**Hand-over after customer visit: water leak sensing cable**

The customer runs equipment rooms with cooling units, chilled pipes and drip trays. They want a flexible cable to lay on the floor, which tells their controller when water touches it anywhere along its length. Sections chain together, and a damaged one must be swapped with the room running. Expect 20,000 sections a year at a middle price.

**Section.** At least 7 m of sensing length and under 300 g. It must fit floor clips that take up to 7 mm, and ship coiled in a 300 × 300 × 50 mm carton. A joined pair of ends may be 28 mm across and 110 mm long.

**Controller.** Four terminals feed two loops at 5 to 9 V DC through resistors; an open loop reports a break. The sensing path must measure 6 to 14 ohms per metre, so that the controller can locate the leak. Dry insulation must be at least 20 megohms. Water 1 mm deep over 30 mm of cable must raise the alarm; a dry metal tray must not.

**Handling.** Fitters join and part sections by hand, without tools, in about five seconds and often without seeing the ends. A wrong fit must be impossible, and no contact may touch before the ends are aligned. Allow for a 50 N pull on the cable and a 1.5 N·m twist by hand. Fans nearby must not shake a joint loose.

**Surroundings.** 0 to 60 °C, with plastics at the joints to UL 94 V-0. Ends may get wet and alarm, but must recover once dried.

**Service.** Our repair bench must be able to replace one bad contact. Each section needs a 40 × 10 mm space for its serial number.

We will supply the leader and terminator to suit; no other maker's connector has to fit.

**Shop.** Cable preparation, crimping, overmoulding, potting, injection moulding, presswork, turning, welding and electrical test, with suppliers for extrusion, cordage, die casting, cold heading, plating, springs, seals, fasteners and print.

The designer's answer:

**What the brief turns into**

The current is tiny: about 1 mA wet, so 9 V × 0.001 A = 9 mW. Hands set the loads. The cases are 50 N along the cable, 1.5 N·m on whatever closes the joint, and blind mating.

**1. A rope that senses whichever way it falls**

A flat tape with both sensing leads on one face is simple, but it can land face up. I choose a twisted rope, bought by the metre. Two 3.2 mm polymer lobes each hold a copper return wire, and a coated sensing lead lies in each valley.

- The rope is 5.6 mm across with an 18 mm lay, so each lead faces the floor once in every 18 mm. Any wet 30 mm therefore includes a low point of both leads.
- The leads reach 2.25 mm from the axis and the crests 2.8 mm. They hang 0.55 mm above a flat floor, clear of a dry tray but within 1 mm of water.
- The rope weighs an estimated 190 g and the ends and ties 31 g. Filling the 7 mm clips at the same 7.9 m length would give 190 × (7/5.6)² + 31 = 328 g, over the limit.

**2. A joint that draws itself together and stays there**

I use a keyed plug and receptacle, with the proportions of a size 11 circular connector. A captive ring with two lugs runs in a two-start thread of 6.35 mm lead. The lugs must travel 7.8 mm from the receptacle's mouth.

- A quarter-turn ring that did this drawing would need a 31 mm lead. Its helix, atan(31 / (π × 16.6)) = 31°, would push itself open.
- A fine thread of 1.06 mm pitch would take seven turns, too slow for five seconds.
- The chosen helix is atan(6.35 / (π × 16.6)) = 7°. Friction of 0.2 gives about 12°, so it locks itself. Coupling takes about 1.4 turns.

A detent in each groove stands 0.12 mm into the lug's path. When home, the lug's tail is 6° past the crest, still on the ramp, which presses it toward home.

**3. Keys that speak before the pins do**

Three keys stand at 90°, 190° and 350°, one 2.4 mm wide and two 1.4 mm. They start 0.8 mm inside the receptacle's mouth; the pin tips lie 6.3 mm inside. The sockets are set 1.2 mm back in the nose, so the keys lead the contacts by 6.3 + 1.2 − 0.8 = 6.7 mm, or 6.3 mm with contact play.

**4. The ring under a strong hand**

With friction of 0.2, 1.5 N·m pulls the joint together with about 320 N: 1,500 N·mm over an effective arm of 4.7 mm, thread and lip friction included. The ring's lip bears on the plug's collar over about 16 mm² when home, where the collar's notches and gate flat and the lip's windows leave least contact. That is 320 / 16 = 20 MPa. The two lugs are pressed harder: they overlap the thread by 0.62 mm along 14.7 mm of arc in all, which gives 320 / 9.2 = 35 MPa. Glass-filled nylon, PA6-GF30 V-0, has a strength of roughly 100 MPa when moist at room temperature, but less at 60 °C, where the lugs must be tested. It meets the flame class, so all seven moulded pieces use it.

The ring is 22.4 mm across with twelve 0.8 mm ribs, giving 24 mm overall.

**5. Contacts that can be changed singly**

Overmoulded ends would be cheap and better sealed, but one bad contact would scrap the end. I use crimped contacts that latch in round cavities at any roll.

- Both kinds share a tube, 2.3 mm square, folded from 0.25 mm phosphor bronze. Two lances catch in front of a 2.68 mm guide, and two ears stop behind it.
- The socket has two leaves. A 1.57 mm pin spreads each by 0.16 mm, with 3EI/L³ × 0.16 = about 1 N. The leaves wipe about 2.2 mm of the pin's full diameter.
- The pin is a separate solid piece, laser welded into its tube. A pin folded from strip would have a seam in its contact face.
- A contact needs up to 19.2 + 8.7 = 27.9 mm of stroke. The parted leads are about 32 mm long, and their slack makes one turn inside the shell.

**6. Holding a rope that is not round**

A collet nut suits round cable and would twist this one. Instead, two screws draw an insert onto a seat in the clamp shell. The jaws then stand 3.8 mm apart, below the rope's least thickness of about 4.2 mm, so they grip wherever the lay falls. A hard seat keeps the screws tight if the polymer creeps. The pull goes from rope to shell to housing, past the crimps.

The shell screws on with a 5/8-24 UNEF thread, about 6 mm engaged, and on the plug it also traps the ring.

Tightened to 1.5 N·m, the shell does not withstand the same twist backward: with friction of 0.2 the effective arm is 3.6 mm tightening but 3.2 mm loosening, so it lets go at 1.5 × 3.2 / 3.6 = 1.3 N·m. Before release, each shell needs a lock to its housing that withstands 1.5 N·m in the loosening direction and that the repair bench can undo. The model does not have this lock yet.

**Making 20,000 sections**

- **Housings:** injection moulded. Split halves form the threads, and core pins from both ends meet at the lances' shoulders. This asks for 0.6° of draft and blind cores between the cavities.
- **Ring:** moulded along its axis. Windows in the lip let steel reach the lugs' backs; the shut-off sides lean 3°.
- **Shell:** moulded with slides for the window and screw holes. The thread forms on a core that is spun out.
- **Insert:** a straight-pull moulding, cored from its back.
- **Sockets and pin bodies:** stamped and folded in progressive dies, with inside bends of two strip thicknesses, then gold plated. At 80,000 of each a year the dies are justified.
- **Pins:** cold headed in two blows, and plated after welding to their bodies.
- **Bought:** rope, heat-shrink sleeves, 2.2 × 12 mm thread-forming screws, polyester label and nylon ties.

**Order of assembly**

1. Cut the rope and slide a shell onto each end.
2. Part, sleeve and strip the leads. Fold each 0.6 mm core back to fill its barrel, and crimp: sockets at one end, and pins already welded into their bodies and plated at the other.
3. Slide the ring onto the plug from the rear, its lugs passing the collar's notches.
4. Push in the contacts until they click, and tug each one.
5. Screw on the shells to 1.5 N·m, and twist in the slack.
6. Fit the inserts and tighten the screws until they seat.
7. Test, label, coil and tie.

**Check against the brief**

| Target | Verdict |
|---|---|
| 7 m length | Met: 7.9 m |
| Under 300 g | Met by estimate, about 220 g; weigh first samples |
| 7 mm clips | Met: 5.6 mm |
| Joint 28 × 110 mm | Met: 24 × 93.9 mm |
| Carton | Met: about 240 × 230 × 33 mm |
| Four terminals, two loops | Met: four conductors, end to end |
| Swap with the room running | Met: joints part by hand, at no more than 9 V and about 1 mA; the open loops report a break meanwhile |
| 6 to 14 ohms per metre | To be tested on bought rope |
| 20 megohms dry | To be tested after clamping |
| Alarm at 30 mm, 1 mm deep, anywhere along the length | Geometry allows it where the rope lies on the floor; to be tested. Missed at the joints and the rope they lift: the customer must accept this, or the ends need sensing leads outside |
| No alarm on dry metal | Leads clear a flat tray by 0.55 mm; to be tested |
| No tools, five seconds | No tools: met. Time to be tested |
| No wrong fit, keys before contacts | Met by 6.3 mm at worst |
| 50 N pull | Estimated grip 60 to 110 N; to be tested, also after the rope has crept in the jaws at 60 °C |
| 1.5 N·m twist | Missed at the shells, which are tightened only to the same 1.5 N·m and could unscrew at about 1.3 N·m until they are locked; 35 MPa at the ring's lugs; both to be tested |
| Vibration | To be tested |
| 0 to 60 °C | To be tested |
| V-0 | Met by the moulding grade for housings, ring and clamps; rope, sleeves and label still to be confirmed |
| Recovery after wetting | To be tested |
| One contact replaced | Stroke fits; re-crimping uses about 4 mm of lead, so try it on the bench |
| Serial number space | Met: 48 × 11.6 mm label |
| Middle price | Not costed; needs quotes for rope, tools and parts at 20,000 a year |

**Trade-offs and open points**

- The ends are unsealed, and must be dried pointing down.
- The clamp squeezes the rope 16% across the sensing leads but 32% across the lobes, which could hurt insulation. This is open until the 20 megohm test; if that fails, the jaws must be longer and wider apart.
- The lances are strained about 0.4% going in, taken as plain beams, and perhaps more at their roots, so first samples need checking for set.
- The receptacle is still thick in places and may sink; if first mouldings miss their sizes, it needs more coring.
- The joint itself does not sense, and it lifts the rope beside it off the floor; a clip close by limits that gap. The brief wants an alarm anywhere along the length, so these 94 mm and the lifted rope are a miss: the customer must say whether they may stay blind, or the ends need sensing leads outside.
- Plating contacts all over uses more gold than plating only where they touch.

design.py (build123d, millimetres) builds the pieces and their assembly, and ends with product, the parts list, where each made piece names the folder of its shop programs. Its other words: bodies: what moves as one, the first standing still; joins: how the copies of a body hold; joints: a tree, each at 0 in the pose drawn; flexible: thin and springy; cables: drawn only; order: each copy with the way it comes from, and how far; show: about six seconds of the product at work; in_place: wound, tied or threaded where it sits; yearly: how many are made in a year; spec: the ratings, loads, sizes and flows of such a product; tools: tool points with their payload.

FILE: design.py
"""Water leak sensing cable: 7.9 m of twisted four-wire rope between a twist-lock plug and its receptacle."""
import math
from itertools import accumulate

from build123d import *


# Each end is built along z, with z = 0 at the mouth of its clamp shell and the mating face toward +z.
DRAFT = 0.6
SLOPE = math.tan(math.radians(DRAFT))
REAR_D, REAR_PITCH, REAR_PITCH_D, REAR_MINOR, REAR_ROOT, REAR_PLAY = 15.875, 25.4 / 24, 15.19, 14.85, 14.4, 0.08  # 5/8-24 UNEF; drawn in full, as the moulds form it
REAR_RELIEF, REAR_L, THREADED, CORED = 2, 8.7, 10.4, 12.2  # depths behind the shell's mouth
RIB_W, RIB_H = 1.9, 0.8

# Clamp shell, insert and screws
SHELL_D, SHELL_L, SHELL_WALL, SHELL_RIBS = 19.4, 31.75, 2, 10
GRIP_FROM, GRIP_TO = -1.3, -10.5
NECK_D, NECK_BLEND, RIM_D = 15.4, 0.8, 17.8
YOKE_D, YOKE_W, YOKE_Z, YOKE_FLAT = 20, 6.4, -25.6, 0.4
SADDLE_D, WINDOW_Y, SEAT_Y, BRIDGE_L = 8.4, 3, 5.2, 18.2
JAW_GAP, JAW_W, JAW_Y, JAW_EDGE = 3.8, 7.4, -1.5, 0.4  # solid jaws; with the insert seated, the gap is less than the rope's least thickness
POCKET_L, POCKET_W, POCKET_Y = 5.6, 2.6, 1.8  # cores the insert from its back
SCREW_D, SCREW_L, SCREW_X, HEAD_D, PILOT_D, CLEAR_D = 2.2, 12, 6.6, 4.2, 1.75, 2.5

# Mating faces, after the circular plastic connector of shell size 11 with four size 16 contacts. The maker's leader, terminator and
# further lengths take these same ends; keys, contact circle and coupling thread are the maker's own, not a catalogue connector's
NOSE_D, NOSE_END, NOSE_RECESS, RECESS_W, NOSE_PLAY, PLAY = 12.6, 19, 1, 8.6, 0.1, 0.2
JOURNAL_D, COLLAR_D, COLLAR_FROM, COLLAR_TO, GATE_FLAT = 17.2, 19.2, 2.5, 4.9, 0.4  # the ring turns on these, and the receptacle bottoms on the collar
KEYS, KEY_H, KEY_PLAY = ((90, 2.4), (190, 1.4), (350, 1.4)), 1.1, 0.15  # angle and width; no two lie opposite
CONTACT_R, CAVITY_D, GUIDE_D = 3.2, 3.4, 2.68  # round cavities, narrowed to a guide that the split tubes can yield to; a tube of 3.2 x 2.65 frees a contact from the front
CORING_FROM, CORING_TO, CORING_W, CORING_R, CORING_FLOOR = 4.6, 5.6, 1.8, 0.6, 1.5
THREAD_D, THREAD_ROOT, THREAD_L, LEAD, GROOVE_W, FLANK = 17.45, 15.7, 10.7, 6.35, 1.35, 20  # two starts, right hand; the root centres the ring's lugs
BODY_D, BODY_L, FLANGE_D, FLANGE_T, FLAT_ANGLE = 18.2, 12.4, 21.8, 2.4, 205
MOUTH = BODY_L + FLANGE_T + THREAD_L
FLOOR = MOUTH - (NOSE_END - COLLAR_TO) - PLAY

# Coupling ring
RING_D, RING_FROM, RING_TO, RING_RIBS, RING_GRIP = 22.4, 0.3, 15, 12, 4.8
LUG_D, LUG_Z, LUG_ARC, LUG_PLAY = 16.2, 12.5, 50, 0.1
SHUT_OFF = 3  # lean of the windows' sides, where the mould's halves shut on each other
DETENT, DETENT_R, DETENT_PAST = 0.12, 3, 6  # screwed home, each lug's tail stands this many degrees past the crest, still on the ramp

# Contacts: a folded tube, from z = 0 backward with its lances, guide, stop ears and crimp wings, the same for pin and socket
STRIP, BEND_R, BOX, SEAM, SLIT = 0.25, 0.5, 2.3, 0.1, 0.2
FLAT = BOX - 2 * (BEND_R + STRIP)
BAND, ROOT, LANCE_L, LANCE_W, LANCE_ANGLE, GUIDE_L = 1.3, 0.5, 5.7, 0.6, 5, 5.6
LANCE_END = -BAND - ROOT - LANCE_L
TUBE_END = LANCE_END - SLIT - GUIDE_L
# The open channel behind the tube, as length and wall height: relief, stop ears, web, wire barrel, web, insulation grip
CHANNEL = (0.3, 1.3), (0.8, BOX), (0.5, 0.9), (2.2, 1.5), (0.6, 0.9), (1.6, 2.1)
CHANNEL_Z = _, EARS_Z, _, BARREL_Z, _, GRIP_Z, CONTACT_END = list(accumulate((-length for length, _ in CHANNEL), initial=TUBE_END))
LEAF_L, LEAF_W, LEAF_ANGLE, FLARE_L, FLARE_ANGLE, HOOD_L = 3.3, 0.78, 5, 0.8, 25, 6  # the mating pin spreads each leaf by 0.16, at 1.1 N
LEAF_END = ROOT + LEAF_L + FLARE_L
PIN_D, PIN_L, POINT_L, POINT_D = 1.57, 8, 1.6, 0.2  # size 16 pin
PIN_COLLAR_D, PIN_COLLAR, SHANK_D, SHANK_L = 2.5, 0.7, 1.75, 9
END_PLAY = 0.2  # before and behind each contact, so that its lances always click
SOCKET_Z, PIN_Z = NOSE_END - NOSE_RECESS - END_PLAY - HOOD_L, FLOOR

LABEL_W, LABEL_T, LABEL_ARC, LABEL_ANGLE, ADHESIVE = 11.6, 0.1, 300, -50, 0.02
TIE_W, TIE_T, TIE_D, TIE_R = 3.6, 1.2, 23.6, 100.5

# Rope, bought by the metre: two lobes round the return wires, and a sensing lead in each valley; left-hand lay
ROPE_D, LOBE_D, LAY, SENSE_R = 5.6, 3.2, 18, 1.75
CORE_D, WIRE_D, SLEEVE_D = 0.6, 1, 1.4  # 24 AWG return wire, coated sensing lead, heat-shrink sleeve
ROPE_Y, ROPE_END = (JAW_GAP - SADDLE_D) / 2, -21.5
# Each parted lead makes one slack turn in its shell, so that contacts go in and out singly: angle, radius, z and fall in a radian
LOOP = [(80, 4.8, -12.4, 1), (200, 4.8, -14.8, 1.2), (280, 3.7, -17, 3.5)]

# The coil. Each turn's place in the bundle, outward and upward from its middle: under the ties, and in front on its way to the next turn
TIED = [(-7, 6), (-9, 1), (-8, -4.5), (-4, -8.5), (-2.5, -2.5), (0, 3), (3.5, -1.5), (2, -9), (7, -6), (9, -1), (8, 4.5), (3.5, 8.5), (-2, 9)]
FRONT = [(-12, 4.5), (-17, -1), (-7, -4.5), (-1, 0), (-5, 4), (3.5, 1), (1.5, -4), (6.5, -5.5), (11, -5.5), (16, -3.5), (8, 2), (0.5, 5.5)]
# The bundle every 45 degrees from the right tie: radius, height, spread outward, spread upward, lean
AT_TIE = TIE_R, TIE_D / 2 + TIE_T, 1, 1, 0
BUNDLE = [AT_TIE, (93.5, 15.5, 1.5, 1.4, 0.1), (88.5, 16.5, 1.1, 1.5, 0.3), (99, 16, 1.5, 1.3, 0.3),
          AT_TIE, (93.5, 12, 1.4, 1.2, 0), (87, 9.5, 1.35, 1.2, -0.6), (97, 13, 1.3, 1.5, -0.1)]
PLUG_TAIL, RECEPTACLE_TAIL = [(33, -77, 29), (78, -35, 25)], [(-76, -49, 25), (-33, -79, 25), (-5, -93, 20)]
PLUG_POSE, PLUG_ROLL = ((-37, -118, 17), (-0.88, -0.41, -0.23)), 73  # the shell's mouth, and its heading
RECEPTACLE_POSE, RECEPTACLE_ROLL = ((39.5, -114, 20), (0.97, -0.26, -0.04)), -58


def polar(r, degrees):
    return r * math.cos(math.radians(degrees)), r * math.sin(math.radians(degrees))


def revolved(corners, arc=360, rounds=()):
    """A solid about z from (r, z) corners, centred on +x; rounds lists (corner, radius)."""
    with BuildPart(mode=Mode.PRIVATE) as solid:
        with BuildSketch(Plane.XZ.rotated((0, 0, -arc / 2 if arc < 360 else 0))) as profile:
            Polygon(*corners, align=None)
            for corner, radius in rounds:
                fillet(profile.vertices().sort_by_distance(corners[corner])[0], radius)
        revolve(axis=Axis.Z, revolution_arc=arc)
    return solid.part


def drafted_bar(length, width, radius, z0, z1, grow=-1):
    """A bar with round corners along z, which narrows (or grows) by the draft from z0 to z1."""
    with BuildPart(mode=Mode.PRIVATE) as bar:
        for z in (z0, z1):
            with BuildSketch(Plane.XY.offset(z)):
                more = grow * abs(z - z0) * SLOPE
                RectangleRounded(length + 2 * more, width + 2 * more, radius + more)
        loft()
    return bar.part


def helical(lead, z, arc, *sides):
    """A thread's form between two (radius, half width) sides, from height z on +x, rising through arc degrees."""
    (r0, w0), (r1, w1) = sides
    with BuildPart(mode=Mode.PRIVATE) as form:
        with BuildLine():
            Helix(lead, lead * arc / 360, r0, center=(0, 0, z))
        with BuildSketch(Plane.XZ):
            Polygon((r0, z - w0), (r1, z - w1), (r1, z + w1), (r0, z + w0), align=None)
        sweep(is_frenet=True)
    return form.part


def thread_form(r0, r1, z, arc, play=0.0):
    """The coupling thread's groove between two radii."""
    return helical(LEAD, z, arc, *[(r, GROOVE_W / 2 + (r - THREAD_ROOT / 2) * math.tan(math.radians(FLANK)) - play) for r in (r0, r1)])


def rear_grooves(male):
    """The rear thread's groove, turn by turn: in a housing, or half a pitch further back in a shell."""
    way, radii, start, turns = (1, (REAR_ROOT / 2 + 0.1, REAR_D / 2 + 0.03), 0, 7) if male else (-1, (REAR_MINOR / 2 - 0.1, REAR_D / 2 + 0.04), -0.5, 10)
    sides = [(r, (REAR_PITCH + REAR_PLAY) / 4 + way * (r - REAR_PITCH_D / 2) * math.tan(math.radians(30))) for r in radii]
    turn = helical(REAR_PITCH, start * REAR_PITCH - REAR_L - 0.2, 360, *sides)
    return [Pos(Z=k * REAR_PITCH) * turn for k in range(turns)]


def contact_places(z=0.0):
    return [Rot(Z=45 + 90 * k) * Pos(CONTACT_R, 0, z) for k in range(4)]


def cavities(z, face):
    """Four round cavities for contacts at z. The lances latch before the guide at any roll, and the ears stop on the cone behind it."""
    r, guide, shoulder = CAVITY_D / 2, GUIDE_D / 2, z + LANCE_END - END_PLAY
    cone = z + EARS_Z + END_PLAY + math.hypot(BOX / 2, BOX / 2) - guide
    front, rear = (r + depth * SLOPE for depth in (face - shoulder, cone + REAR_L))
    cavity = revolved([(0, -REAR_L), (rear, -REAR_L), (r, cone - (r - guide)), (guide, cone), (guide, shoulder), (r, shoulder), (front, face), (0, face)])
    return [place * cavity for place in contact_places()]


def corings(to):
    """Blind three-cornered holes from the rear, between the cavities, which keep the walls even."""
    with BuildPart(mode=Mode.PRIVATE) as core:
        for z in (-REAR_L, to - CORING_FLOOR):
            with BuildSketch(Plane.XY.offset(z)):
                Polygon((CORING_FROM, 0), (CORING_TO, -CORING_W / 2), (CORING_TO, CORING_W / 2), align=None)
                offset(amount=CORING_R - (z + REAR_L) * SLOPE)
        loft()
    return [Rot(Z=90 * k) * core.part for k in range(4)]


def keys(z0, z1, play=0.0):
    """Polarising keys, which narrow from z0 to z1."""
    return [Rot(Z=angle) * Pos(NOSE_D / 2, 0) * drafted_bar(2 * (KEY_H + play), width + 2 * play, 0.3, z0, z1) for angle, width in KEYS]


def rear_end():
    """Corners of a housing's rear face, thread and relief, up to the shoulder that the shell tightens on."""
    root, crest = REAR_ROOT / 2, (REAR_D - REAR_PLAY) / 2
    return [(0, -REAR_L), (root, -REAR_L), (crest, 0.5 - REAR_L), (crest, -REAR_RELIEF), (root, 0.5 - REAR_RELIEF), (root, 0)]


def make_plug():
    tip = NOSE_D / 2 - (NOSE_END - COLLAR_TO) * SLOPE
    with BuildPart() as plug:
        add(revolved([*rear_end(), (JOURNAL_D / 2, 0), (JOURNAL_D / 2, COLLAR_FROM), (COLLAR_D / 2, COLLAR_FROM),
                      (COLLAR_D / 2, COLLAR_TO), (NOSE_D / 2, COLLAR_TO), (tip, NOSE_END), (0, NOSE_END)], rounds=[(10, 0.3), (11, 0.3)]))
        add(drafted_bar(RECESS_W, RECESS_W, 2, NOSE_END - NOSE_RECESS, NOSE_END, grow=1), mode=Mode.SUBTRACT)
        with PolarLocations(0, 2):  # notches that the ring's lugs pass
            add(revolved([(REAR_D / 2, 0), (COLLAR_D, 0), (COLLAR_D, COLLAR_TO), (REAR_D / 2, COLLAR_TO)], LUG_ARC + 8), mode=Mode.SUBTRACT)
        with Locations((0, COLLAR_D / 2, COLLAR_FROM)):  # a flat keeps the gate's scar clear of the ring
            Box(COLLAR_D, 2 * GATE_FLAT, 2 * COLLAR_TO, mode=Mode.SUBTRACT)
        add(keys(NOSE_END, COLLAR_TO, KEY_PLAY), mode=Mode.SUBTRACT)
        add(cavities(SOCKET_Z, NOSE_END - NOSE_RECESS), mode=Mode.SUBTRACT)
        add(corings(COLLAR_TO), mode=Mode.SUBTRACT)
        for groove in rear_grooves(male=True):
            add(groove, mode=Mode.SUBTRACT)
    return plug.part


def make_receptacle():
    flange, bore = BODY_L + FLANGE_T, NOSE_D / 2 + NOSE_PLAY
    home = MOUTH - (LUG_Z + PLAY - COLLAR_TO) - LUG_PLAY  # the groove's height under a lug, with all play taken up
    detent_z = home + LEAD * (LUG_ARC / 2 + DETENT_PAST) / 360
    with BuildPart() as receptacle:
        add(revolved([*rear_end(), (BODY_D / 2, 0), (BODY_D / 2, BODY_L), (FLANGE_D / 2, BODY_L), (FLANGE_D / 2, flange),
                      (THREAD_D / 2, flange), (THREAD_D / 2, MOUTH - 0.4), (THREAD_D / 2 - 0.4, MOUTH), (bore + 0.4, MOUTH), (bore, MOUTH - 0.4),
                      (bore - (MOUTH - FLOOR) * SLOPE, FLOOR), (0, FLOOR)], rounds=[(8, 0.3), (9, 0.3)]))
        turn = thread_form(THREAD_ROOT / 2, THREAD_D / 2 + 0.2, detent_z - LEAD / 4, 360)
        for start in (0, 180):
            for k in range(2):
                add(Pos(Z=k * LEAD) * Rot(Z=start) * turn, mode=Mode.SUBTRACT)
        with BuildSketch(Plane.XY.offset(detent_z)):  # detents, whose far ramps press the lugs on toward home
            with PolarLocations(LUG_D / 2 + DETENT - DETENT_R, 2, 90):
                Circle(DETENT_R)
            Circle(bore + 0.5, mode=Mode.SUBTRACT)
        extrude(amount=GROOVE_W, both=True)
        with Locations(Rot(Z=FLAT_ANGLE) * Pos(FLANGE_D / 2, 0, BODY_L + FLANGE_T / 2)):  # small flat on the flange
            Box(0.8, 8, FLANGE_T, mode=Mode.SUBTRACT)
        add(keys(FLOOR, MOUTH - 0.8))
        add(cavities(PIN_Z, FLOOR), mode=Mode.SUBTRACT)
        add(corings(FLOOR), mode=Mode.SUBTRACT)
        for groove in rear_grooves(male=True):
            add(groove, mode=Mode.SUBTRACT)
    return receptacle.part


def lug_sector():
    """Bounds a lug and its window at the sides, and widens toward the ring's rear."""
    with BuildPart(mode=Mode.PRIVATE) as sector:
        for z in (0, RING_TO):
            with BuildSketch(Plane.XY.offset(z)):
                Polygon((0, 0), polar(RING_D, -LUG_ARC / 2), polar(RING_D, LUG_ARC / 2), align=None)
                offset(amount=(LUG_Z - z) * math.tan(math.radians(SHUT_OFF)), kind=Kind.INTERSECTION)
        loft()
    return sector.part


def make_ring():
    r, bore, lip, lip_to = RING_D / 2, COLLAR_D / 2 + PLAY, JOURNAL_D / 2 + PLAY, COLLAR_FROM - PLAY
    mouth, sector = bore + (RING_TO - lip_to) * SLOPE, lug_sector()
    with BuildPart() as ring:
        add(revolved([(lip, RING_FROM), (r - 0.2, RING_FROM), (r, RING_GRIP), (r - (RING_TO - RING_GRIP) * SLOPE, RING_TO), (mouth, RING_TO), (bore, lip_to), (lip, lip_to)],
                     rounds=[(1, 0.8), (3, 0.5), (4, 0.3)]))
        with PolarLocations(r, RING_RIBS):
            add(drafted_bar(2 * RIB_H, RIB_W, 0.6, RING_GRIP, RING_TO - 0.6))
        with PolarLocations(0, 2):  # two lugs; windows in the lip let the mould form their backs
            add(revolved([(lip - 1, RING_FROM), (mouth + (LUG_Z - RING_FROM) * SLOPE, RING_FROM), (mouth, LUG_Z), (lip - 1, LUG_Z)], 2 * LUG_ARC) & sector, mode=Mode.SUBTRACT)
            add(Rot(Z=-LUG_ARC) * thread_form(LUG_D / 2, mouth + 0.3, LUG_Z - LEAD * LUG_ARC / 360, 2 * LUG_ARC, LUG_PLAY) & sector)
    return ring.part


def saddle_coring():
    """A blind slot from the rear, which keeps the saddle's walls even."""
    back, floor = YOKE_Z - YOKE_W / 2, YOKE_Z + YOKE_W / 2 - CORING_FLOOR
    return Pos(Y=-SADDLE_D / 2 - CORING_FLOOR) * drafted_bar(POCKET_L, 1.2, 0.5, back, floor)


def window():
    """The opening in the shell's yoke that guides the insert."""
    return Pos(Z=YOKE_Z) * Rot(X=-90) * drafted_bar(YOKE_D + 2, YOKE_W, 0.5, WINDOW_Y, YOKE_D / 2 + 1, grow=1)


def make_shell():
    r, front, back = SHELL_D / 2, YOKE_Z + YOKE_W / 2, YOKE_Z - YOKE_W / 2
    mouth, minor = REAR_D / 2 + 0.1, REAR_MINOR / 2
    with BuildPart() as shell:
        add(revolved([(mouth, 0), (r + GRIP_TO * SLOPE, 0), (r, GRIP_TO), (r, GRIP_TO - 1), (NECK_D / 2, front + NECK_BLEND), (NECK_D / 2 + NECK_BLEND, front),
                      (YOKE_D / 2, front - 0.05), (YOKE_D / 2, back + 0.05), (RIM_D / 2, back), (RIM_D / 2, -SHELL_L), (RIM_D / 2 - SHELL_WALL, -SHELL_L),
                      (RIM_D / 2 - SHELL_WALL - 0.1, back), (SADDLE_D / 2, back), (SADDLE_D / 2, front), (NECK_D / 2 - SHELL_WALL, front),
                      (minor - 0.1, -CORED), (minor, -THREADED), (minor, minor - mouth)],
                     rounds=[(1, 0.4), (4, 1.5), (6, 0.6), (7, 0.6), (9, 1), (10, 0.5), (12, JAW_EDGE), (13, JAW_EDGE)]))
        with PolarLocations(r, SHELL_RIBS):
            add(drafted_bar(2 * RIB_H, RIB_W, 0.6, GRIP_TO, GRIP_FROM))
        with PolarLocations(YOKE_D / 2, 2), Locations((0, 0, YOKE_Z)):  # a flat on each side of the yoke
            Box(2 * YOKE_FLAT, YOKE_D, YOKE_W, mode=Mode.SUBTRACT)
        add(window(), mode=Mode.SUBTRACT)
        with Locations((0, WINDOW_Y / 2, YOKE_Z)):
            Box(SADDLE_D, WINDOW_Y, YOKE_W, mode=Mode.SUBTRACT)
        add(saddle_coring(), mode=Mode.SUBTRACT)
        with Locations(Plane.XZ.offset(YOKE_D / 2)):
            with Locations((-SCREW_X, YOKE_Z), (SCREW_X, YOKE_Z)):
                CounterBoreHole(PILOT_D / 2, CLEAR_D / 2, YOKE_D / 2 + WINDOW_Y - 2.5 * SCREW_D, YOKE_D / 2 + WINDOW_Y)
        for groove in rear_grooves(male=False):
            add(groove, mode=Mode.SUBTRACT)
    return shell.part


def insert_pocket():
    return Pos(Z=YOKE_Z) * Rot(X=-90) * drafted_bar(POCKET_L, POCKET_W, 0.6, YOKE_D / 2, POCKET_Y)


def make_insert():
    r, half = SADDLE_D / 2, (YOKE_W - PLAY) / 2
    with BuildPart() as insert:
        for length, height in ((BRIDGE_L, -YOKE_D / 2), (JAW_W, WINDOW_Y - JAW_Y)):  # bridge and tongue
            with BuildSketch(Plane.XZ.offset(-WINDOW_Y)):
                with Locations((0, YOKE_Z)):
                    Rectangle(length, 2 * half)
            extrude(amount=height, taper=DRAFT)
        with Locations((0, 0, YOKE_Z)):
            Cylinder(YOKE_D / 2, YOKE_W, mode=Mode.INTERSECT)
            with Locations((0, JAW_GAP - SADDLE_D)):  # the jaw is hollowed like the saddle, with broken edges
                add(revolved([(0, -half), (r + JAW_EDGE, -half), (r, JAW_EDGE - half), (r, half - JAW_EDGE), (r + JAW_EDGE, half), (0, half)]), mode=Mode.SUBTRACT)
        add(insert_pocket(), mode=Mode.SUBTRACT)
        with BuildSketch(Plane.XZ.offset(-SEAT_Y)):  # seats for the screws' heads, open to the ends
            with Locations((-SCREW_X - 3, YOKE_Z), (SCREW_X + 3, YOKE_Z)):
                SlotCenterToCenter(6, HEAD_D + 0.3)
        extrude(amount=-YOKE_D / 2, taper=-DRAFT, mode=Mode.SUBTRACT)
        with Locations(Plane.XZ):
            with Locations((-SCREW_X, YOKE_Z), (SCREW_X, YOKE_Z)):
                Hole(CLEAR_D / 2)
    return insert.part


def side_strips(width, *corners):
    """A spring strip from each side wall of a contact's tube, through (offset from the wall, z) corners."""
    with BuildPart(mode=Mode.PRIVATE) as strips:
        with BuildSketch(Plane.XZ.offset(-FLAT / 2)):
            with BuildLine():
                FilletPolyline(*[((BOX - STRIP) / 2 + x, z) for x, z in corners], radius=BEND_R + STRIP / 2)
            trace(line_width=STRIP)
            mirror(about=Plane.YZ)
        extrude(amount=width)
    return strips.part


def cutaway(width, z0, z1):
    """Opens the tube down to a slit below such strips, which leaves a channel under them."""
    return Pos(0, FLAT / 2 - width - SLIT, z0) * Box(BOX, BOX, z1 - z0, align=(Align.CENTER, Align.MIN, Align.MIN), mode=Mode.PRIVATE)

def make_contact_body(front=0):
    """The tube, split along its top, and the channel behind it, whose wings stand open for the wire to be laid in."""
    back, out = polar(LANCE_L, LANCE_ANGLE)
    with BuildPart() as body:
        with BuildSketch(Plane.XY.offset(TUBE_END)):
            RectangleRounded(BOX, BOX, BEND_R + STRIP)
            RectangleRounded(BOX - 2 * STRIP, BOX - 2 * STRIP, BEND_R, mode=Mode.SUBTRACT)
            with Locations((0, BOX / 2)):
                Rectangle(SEAM, 1, mode=Mode.SUBTRACT)
        extrude(amount=front - TUBE_END)
        add(cutaway(LANCE_W, LANCE_END - SLIT, -BAND), mode=Mode.SUBTRACT)
        add(side_strips(LANCE_W, (0, -BAND), (0, -BAND - ROOT), (out, -BAND - ROOT - back)))
        for z, (length, height) in zip(CHANNEL_Z, CHANNEL):
            with BuildSketch(Plane.XY.offset(z)):
                with Locations((0, BOX / 2)):
                    RectangleRounded(BOX, 2 * BOX, BEND_R + STRIP)
                    RectangleRounded(BOX - 2 * STRIP, 2 * (BOX - STRIP), BEND_R, mode=Mode.SUBTRACT)
                with Locations((0, -BOX / 2)):
                    Rectangle(BOX, 2 * height, mode=Mode.INTERSECT)
            extrude(amount=-length)
    return body.part


def make_socket():
    """The tube runs on as a hood, which leads the pin in between two leaves and keeps it from bending them too far."""
    along, inward = polar(LEAF_L, LEAF_ANGLE)
    on, out = polar(FLARE_L, FLARE_ANGLE)
    with BuildPart() as socket:
        add(make_contact_body(HOOD_L))
        add(cutaway(LEAF_W, 0, LEAF_END + SLIT), mode=Mode.SUBTRACT)
        add(side_strips(LEAF_W, (0, 0), (0, ROOT), (-inward, ROOT + along), (out - inward, ROOT + along + on)))
    return socket.part


def make_pin():
    with BuildPart() as pin:
        add(revolved([(0, -SHANK_L), (SHANK_D / 2, -SHANK_L), (SHANK_D / 2, 0), (PIN_COLLAR_D / 2, 0), (PIN_COLLAR_D / 2, PIN_COLLAR), (PIN_D / 2, PIN_COLLAR),
                      (PIN_D / 2, PIN_L - POINT_L), (POINT_D / 2, PIN_L), (0, PIN_L)], rounds=[(1, 0.4), (3, 0.1), (4, 0.2), (6, 2), (7, 0.12)]))
    return pin.part


def make_screw():
    with BuildPart() as screw:
        add(revolved([(0, -SCREW_L), (0.2, -SCREW_L), (SCREW_D / 2, 1.8 - SCREW_L), (SCREW_D / 2, 0), (HEAD_D / 2, 0), (HEAD_D / 2, 1), (1.4, 1.8), (0, 1.8)]))
        with Locations((0, 0, 1.8)):
            Box(2, 0.5, 2, mode=Mode.SUBTRACT)
            Box(0.5, 2, 2, mode=Mode.SUBTRACT)
    return screw.part


def make_label():
    r, z = BODY_D / 2 + ADHESIVE, (BODY_L - LABEL_W) / 2
    with BuildPart() as label:
        add(revolved([(r, z), (r + LABEL_T, z), (r + LABEL_T, z + LABEL_W), (r, z + LABEL_W)], LABEL_ARC))
    return label.part


def make_tie():
    with BuildPart() as tie:
        with BuildSketch():
            Circle(TIE_D / 2 + TIE_T)
            Circle(TIE_D / 2, mode=Mode.SUBTRACT)
        extrude(amount=TIE_W / 2, both=True)
        with PolarLocations(TIE_D / 2 + 2, 1, 225):  # locking head
            Box(3.6, 4.5, TIE_W + 2)
    return tie.part


def heading(at, way):
    """The place whose z runs along way, with x level."""
    return Plane(at, x_dir=Vector(0, 0, 1).cross(Vector(way)), z_dir=way).location


ENDS = PLUG_AT, RECEPTACLE_AT = heading(*PLUG_POSE) * Rot(Z=PLUG_ROLL), heading(*RECEPTACLE_POSE) * Rot(Z=RECEPTACLE_ROLL)
PLUG_AXIS, RECEPTACLE_AXIS = (Plane(end).z_dir for end in ENDS)


def rope_line():
    """The rope's middle: from inside the plug's shell, turn by turn round the coil, into the receptacle's."""
    offsets, coil = [], []
    for tied, front, then in zip(TIED, FRONT, TIED[1:]):
        offsets += [Vector(tied)] * 5 + [(Vector(tied) + front) / 2, Vector(front), (Vector(front) + then) / 2]
    for k, (out, up, _) in enumerate(offsets + [Vector(TIED[-1])] * 5):
        radius, height, across, upward, lean = BUNDLE[k % 8]
        coil.append((*polar(radius + across * out + lean * up, 45 * k), height + upward * up))
    (start, leave), (end, enter) = ([(at * Pos(0, ROPE_Y, z)).position for z in (ROPE_END, YOKE_Z - YOKE_W / 2)] for at in ENDS)
    with BuildLine() as line:
        Line(start, leave)
        Spline(leave, *PLUG_TAIL, *coil, *RECEPTACLE_TAIL, enter, tangents=(-PLUG_AXIS, RECEPTACLE_AXIS), tangent_scalars=(1, 1))
        Line(enter, end)
    return line.wire()


def rope_sections():
    """Four places in each lay, twisted so that at both ends each conductor lies behind its own cavity."""
    line = rope_line()
    lays = round(line.length / LAY)
    count, first, last = 4 * lays, 45 - PLUG_ROLL, 45 + RECEPTACLE_ROLL - 360 * lays
    points = line.positions([k / count for k in range(count + 1)])
    return [heading(p, points[min(k + 1, count)] - points[max(k - 1, 0)]) * Rot(Z=first + (last - first) * k / count) for k, p in enumerate(points)]


def spot(place, at, way):
    """A point of a cable, and its direction there."""
    point = (place * Pos(at)).position
    return ["rope", [round(v, 2) for v in point], [round(v, 3) for v in ((place * Pos(Vector(at) + way)).position - point).normalized()]]


def lead(end, cavity, z, d, way):
    """A parted lead of diameter d, from the wire barrel of a contact at z, through its grip and cavity and round its slack turn; way is -1 toward the rope."""
    floor = end * contact_places()[cavity] * Pos(Y=STRIP - BOX / 2)
    straight = [spot(floor, (0, across / 2, at), (0, 0, way)) for across, at in ((d, z + BARREL_Z), (SLEEVE_D, z + GRIP_Z), (SLEEVE_D, -REAR_L))]
    turn = [spot(end * Pos(Y=ROPE_Y * (angle / 360) ** 2) * Rot(Z=45 + 90 * cavity + angle), (r, 0, at), (0, -way * r, way * rise)) for angle, r, at, rise in LOOP]
    return straight + turn


def rope_cables():
    """Four conductors between like-numbered contacts: the return wires run in the lobes, the sensing leads in the valleys."""
    places, cables = rope_sections(), []
    for k, sensing in enumerate((False, True, False, True)):
        d = WIRE_D if sensing else CORE_D
        first, last = lead(PLUG_AT, (1 - k) % 4, SOCKET_Z, d, -1), lead(RECEPTACLE_AT, k, PIN_Z, d, 1)[::-1]
        x, y = polar(SENSE_R if sensing else (ROPE_D - LOBE_D) / 2, 90 * k)
        run = [spot(place, (x, y, 0), (y, -x, LAY / math.tau)) for place in places]
        if sensing:
            cables.append({"d": d, "finish": "#62aab6 plastic", "through": first + run + last})
        else:
            cables.append({"d": LOBE_D, "finish": "#3ab2c4 plastic", "through": run})
            cables += [{"d": d, "finish": "copper", "through": stripped} for stripped in (first + run[:1], run[-1:] + last)]
        for tail in (first[1:] + run[:1], run[-1:] + last[:-1]):  # heat-shrink sleeves, from the rope into each insulation grip
            cables.append({"d": SLEEVE_D, "finish": "black plastic", "through": tail})
    return cables


if __name__ == "__main__":
    shell, insert, screw, socket, pin, body, tie = make_shell(), make_insert(), make_screw(), make_socket(), make_pin(), make_contact_body(), make_tie()
    assembly = Compound(children=[
        PLUG_AT * make_plug(),  # Plug housing
        PLUG_AT * make_ring(),  # Coupling ring
        RECEPTACLE_AT * make_receptacle(),  # Receptacle housing
        RECEPTACLE_AT * Rot(Z=LABEL_ANGLE) * make_label(),  # Label
        *[end * shell for end in ENDS],  # Clamp shell
        *[end * insert for end in ENDS],  # Clamp insert
        *[end * Pos(x, SEAT_Y, YOKE_Z) * Rot(X=-90) * screw for end in ENDS for x in (-SCREW_X, SCREW_X)],  # Clamp screw
        *[PLUG_AT * place * socket for place in contact_places(SOCKET_Z)],  # Socket contact
        *[RECEPTACLE_AT * place * pin for place in contact_places(PIN_Z)],  # Pin contact
        *[RECEPTACLE_AT * place * body for place in contact_places(PIN_Z)],  # Pin contact body
        *[Rot(Z=side) * Pos(TIE_R, 0, TIE_D / 2 + TIE_T) * Rot(X=90) * tie for side in (0, 180)],  # Coil tie
    ])


def moulded(folder, male=None):
    piece = {"folder": folder, "material": "PA6-GF30 V0", "finish": "black plastic"}
    if male is not None:
        start, end = (REAR_RELIEF, REAR_L) if male else (0, THREADED)
        piece["threads"] = [{"male": male, "d": REAR_D, "pitch": REAR_PITCH, "from": [0, 0, -start], "to": [0, 0, -end]}]
    return piece


def four(name):
    return [f"{name}-{k}" for k in (1, 2, 3, 4)]


def clamp_steps(n, end):
    behind, over = list(-Plane(end).z_dir), list(Plane(end).y_dir)
    return [{"put": [f"Clamp shell-{n}"], "from": behind, "travel": 20, "lead": REAR_PITCH, "at": list(end.position)}, {"put": [f"Clamp insert-{n}"], "from": over, "travel": 15},
            {"put": [f"Clamp screw-{2 * n - 1}", f"Clamp screw-{2 * n}"], "from": over, "travel": 20}]


product = {
    "name": "Water leak sensing cable",
    "yearly": 20000,
    "pieces": {
        "Plug housing": moulded("plug_housing", male=True),
        "Receptacle housing": moulded("receptacle_housing", male=True),
        "Coupling ring": moulded("coupling_ring"),
        "Clamp shell": moulded("clamp_shell", male=False),
        "Clamp insert": moulded("clamp_insert"),
        "Socket contact": {"folder": "socket_contact", "material": "phosphor bronze", "finish": "gold", "flexible": True},
        "Pin contact": {"folder": "pin_contact", "material": "phosphor bronze", "finish": "gold"},
        "Pin contact body": {"folder": "contact_body", "material": "phosphor bronze", "finish": "gold", "flexible": True},
        "Clamp screw": {"bought": f"TAPPING {SCREW_D}x{SCREW_L}", "finish": "zinc steel"},
        "Label": {"bought": "self-adhesive polyester label 11.6 x 48", "material": "PET", "finish": "white plastic", "flexible": True},
        "Coil tie": {"bought": "nylon cable tie 3.6 x 140, tail cut off", "material": "PA6", "finish": "white plastic", "flexible": True},
    },
    "bodies": {"rope": [], "ring": ["Coupling ring-1"]},
    # The rope is no piece, so its joins are not listed: it is crimped in all eight barrels, squeezed in both clamps and bound by both ties
    "joins": [*[[socket, "Plug housing-1", "snap"] for socket in four("Socket contact")],
              *[[body, "Receptacle housing-1", "snap"] for body in four("Pin contact body")],
              *[[body, pin, "weld"] for body, pin in zip(four("Pin contact body"), four("Pin contact"))],  # two laser spots, where the tube meets the collar
              ["Label-1", "Receptacle housing-1", "glue"]],
    # Unmated, the ring turns freely with 0.5 of end play; on the next length's receptacle it screws home in 1.4 turns
    "joints": [{"name": "coupling", "type": "hinge", "on": "rope", "moves": "ring", "at": list(PLUG_AT.position), "axis": list(PLUG_AXIS)}],
    # One bought rope and eight bought sleeves, as strands. Each 0.6 core is stripped and folded back in its 1.8 barrel; the wings stand uncrimped, the rope unsqueezed
    "cables": rope_cables(),
    # Both shells go onto the rope first; contacts are crimped, then go in one by one; the shells are screwed home to 1.5 N m, and the slack is twisted in
    "order": [
        {"group": "plug", "steps": [{"put": ["Plug housing-1"]}, {"put": ["Coupling ring-1"], "from": list(-PLUG_AXIS), "travel": 30},
                                    {"put": four("Socket contact"), "from": list(-PLUG_AXIS), "travel": 35}, *clamp_steps(1, PLUG_AT)]},
        {"group": "pins", "steps": [{"put": four("Pin contact body")}, {"put": four("Pin contact"), "from": list(RECEPTACLE_AXIS), "travel": 15}]},
        {"group": "receptacle", "steps": [{"put": ["Receptacle housing-1"]}, {"put": ["@pins"], "from": list(-RECEPTACLE_AXIS), "travel": 35},
                                          *clamp_steps(2, RECEPTACLE_AT), {"put": ["Label-1"], "in_place": "wound"}]},
        {"put": ["@plug"]}, {"put": ["@receptacle"], "from": [0, 0, 1], "travel": 30}, {"put": ["Coil tie-1", "Coil tie-2"], "in_place": "tied"}],
    "show": [{"move": {"coupling": 450}, "seconds": 3}, {"move": {"coupling": 0}, "seconds": 3}],
    "spec": {"volts": 9, "watts": 0.009, "amps": {"Pin contact-1": 0.001, "Pin contact body-1": 0.001, "Socket contact-1": 0.001},  # wet; 75 microamperes at rest
             "swap": {"pull": list(-PLUG_AXIS), "grip": "Coupling ring-1", "release": "coupling", "tools": False},
             "loads": [{"on": f"Clamp shell-{n}", "newtons": 50, "way": list(-axis)} for n, axis in ((1, PLUG_AXIS), (2, RECEPTACLE_AXIS))]},
}
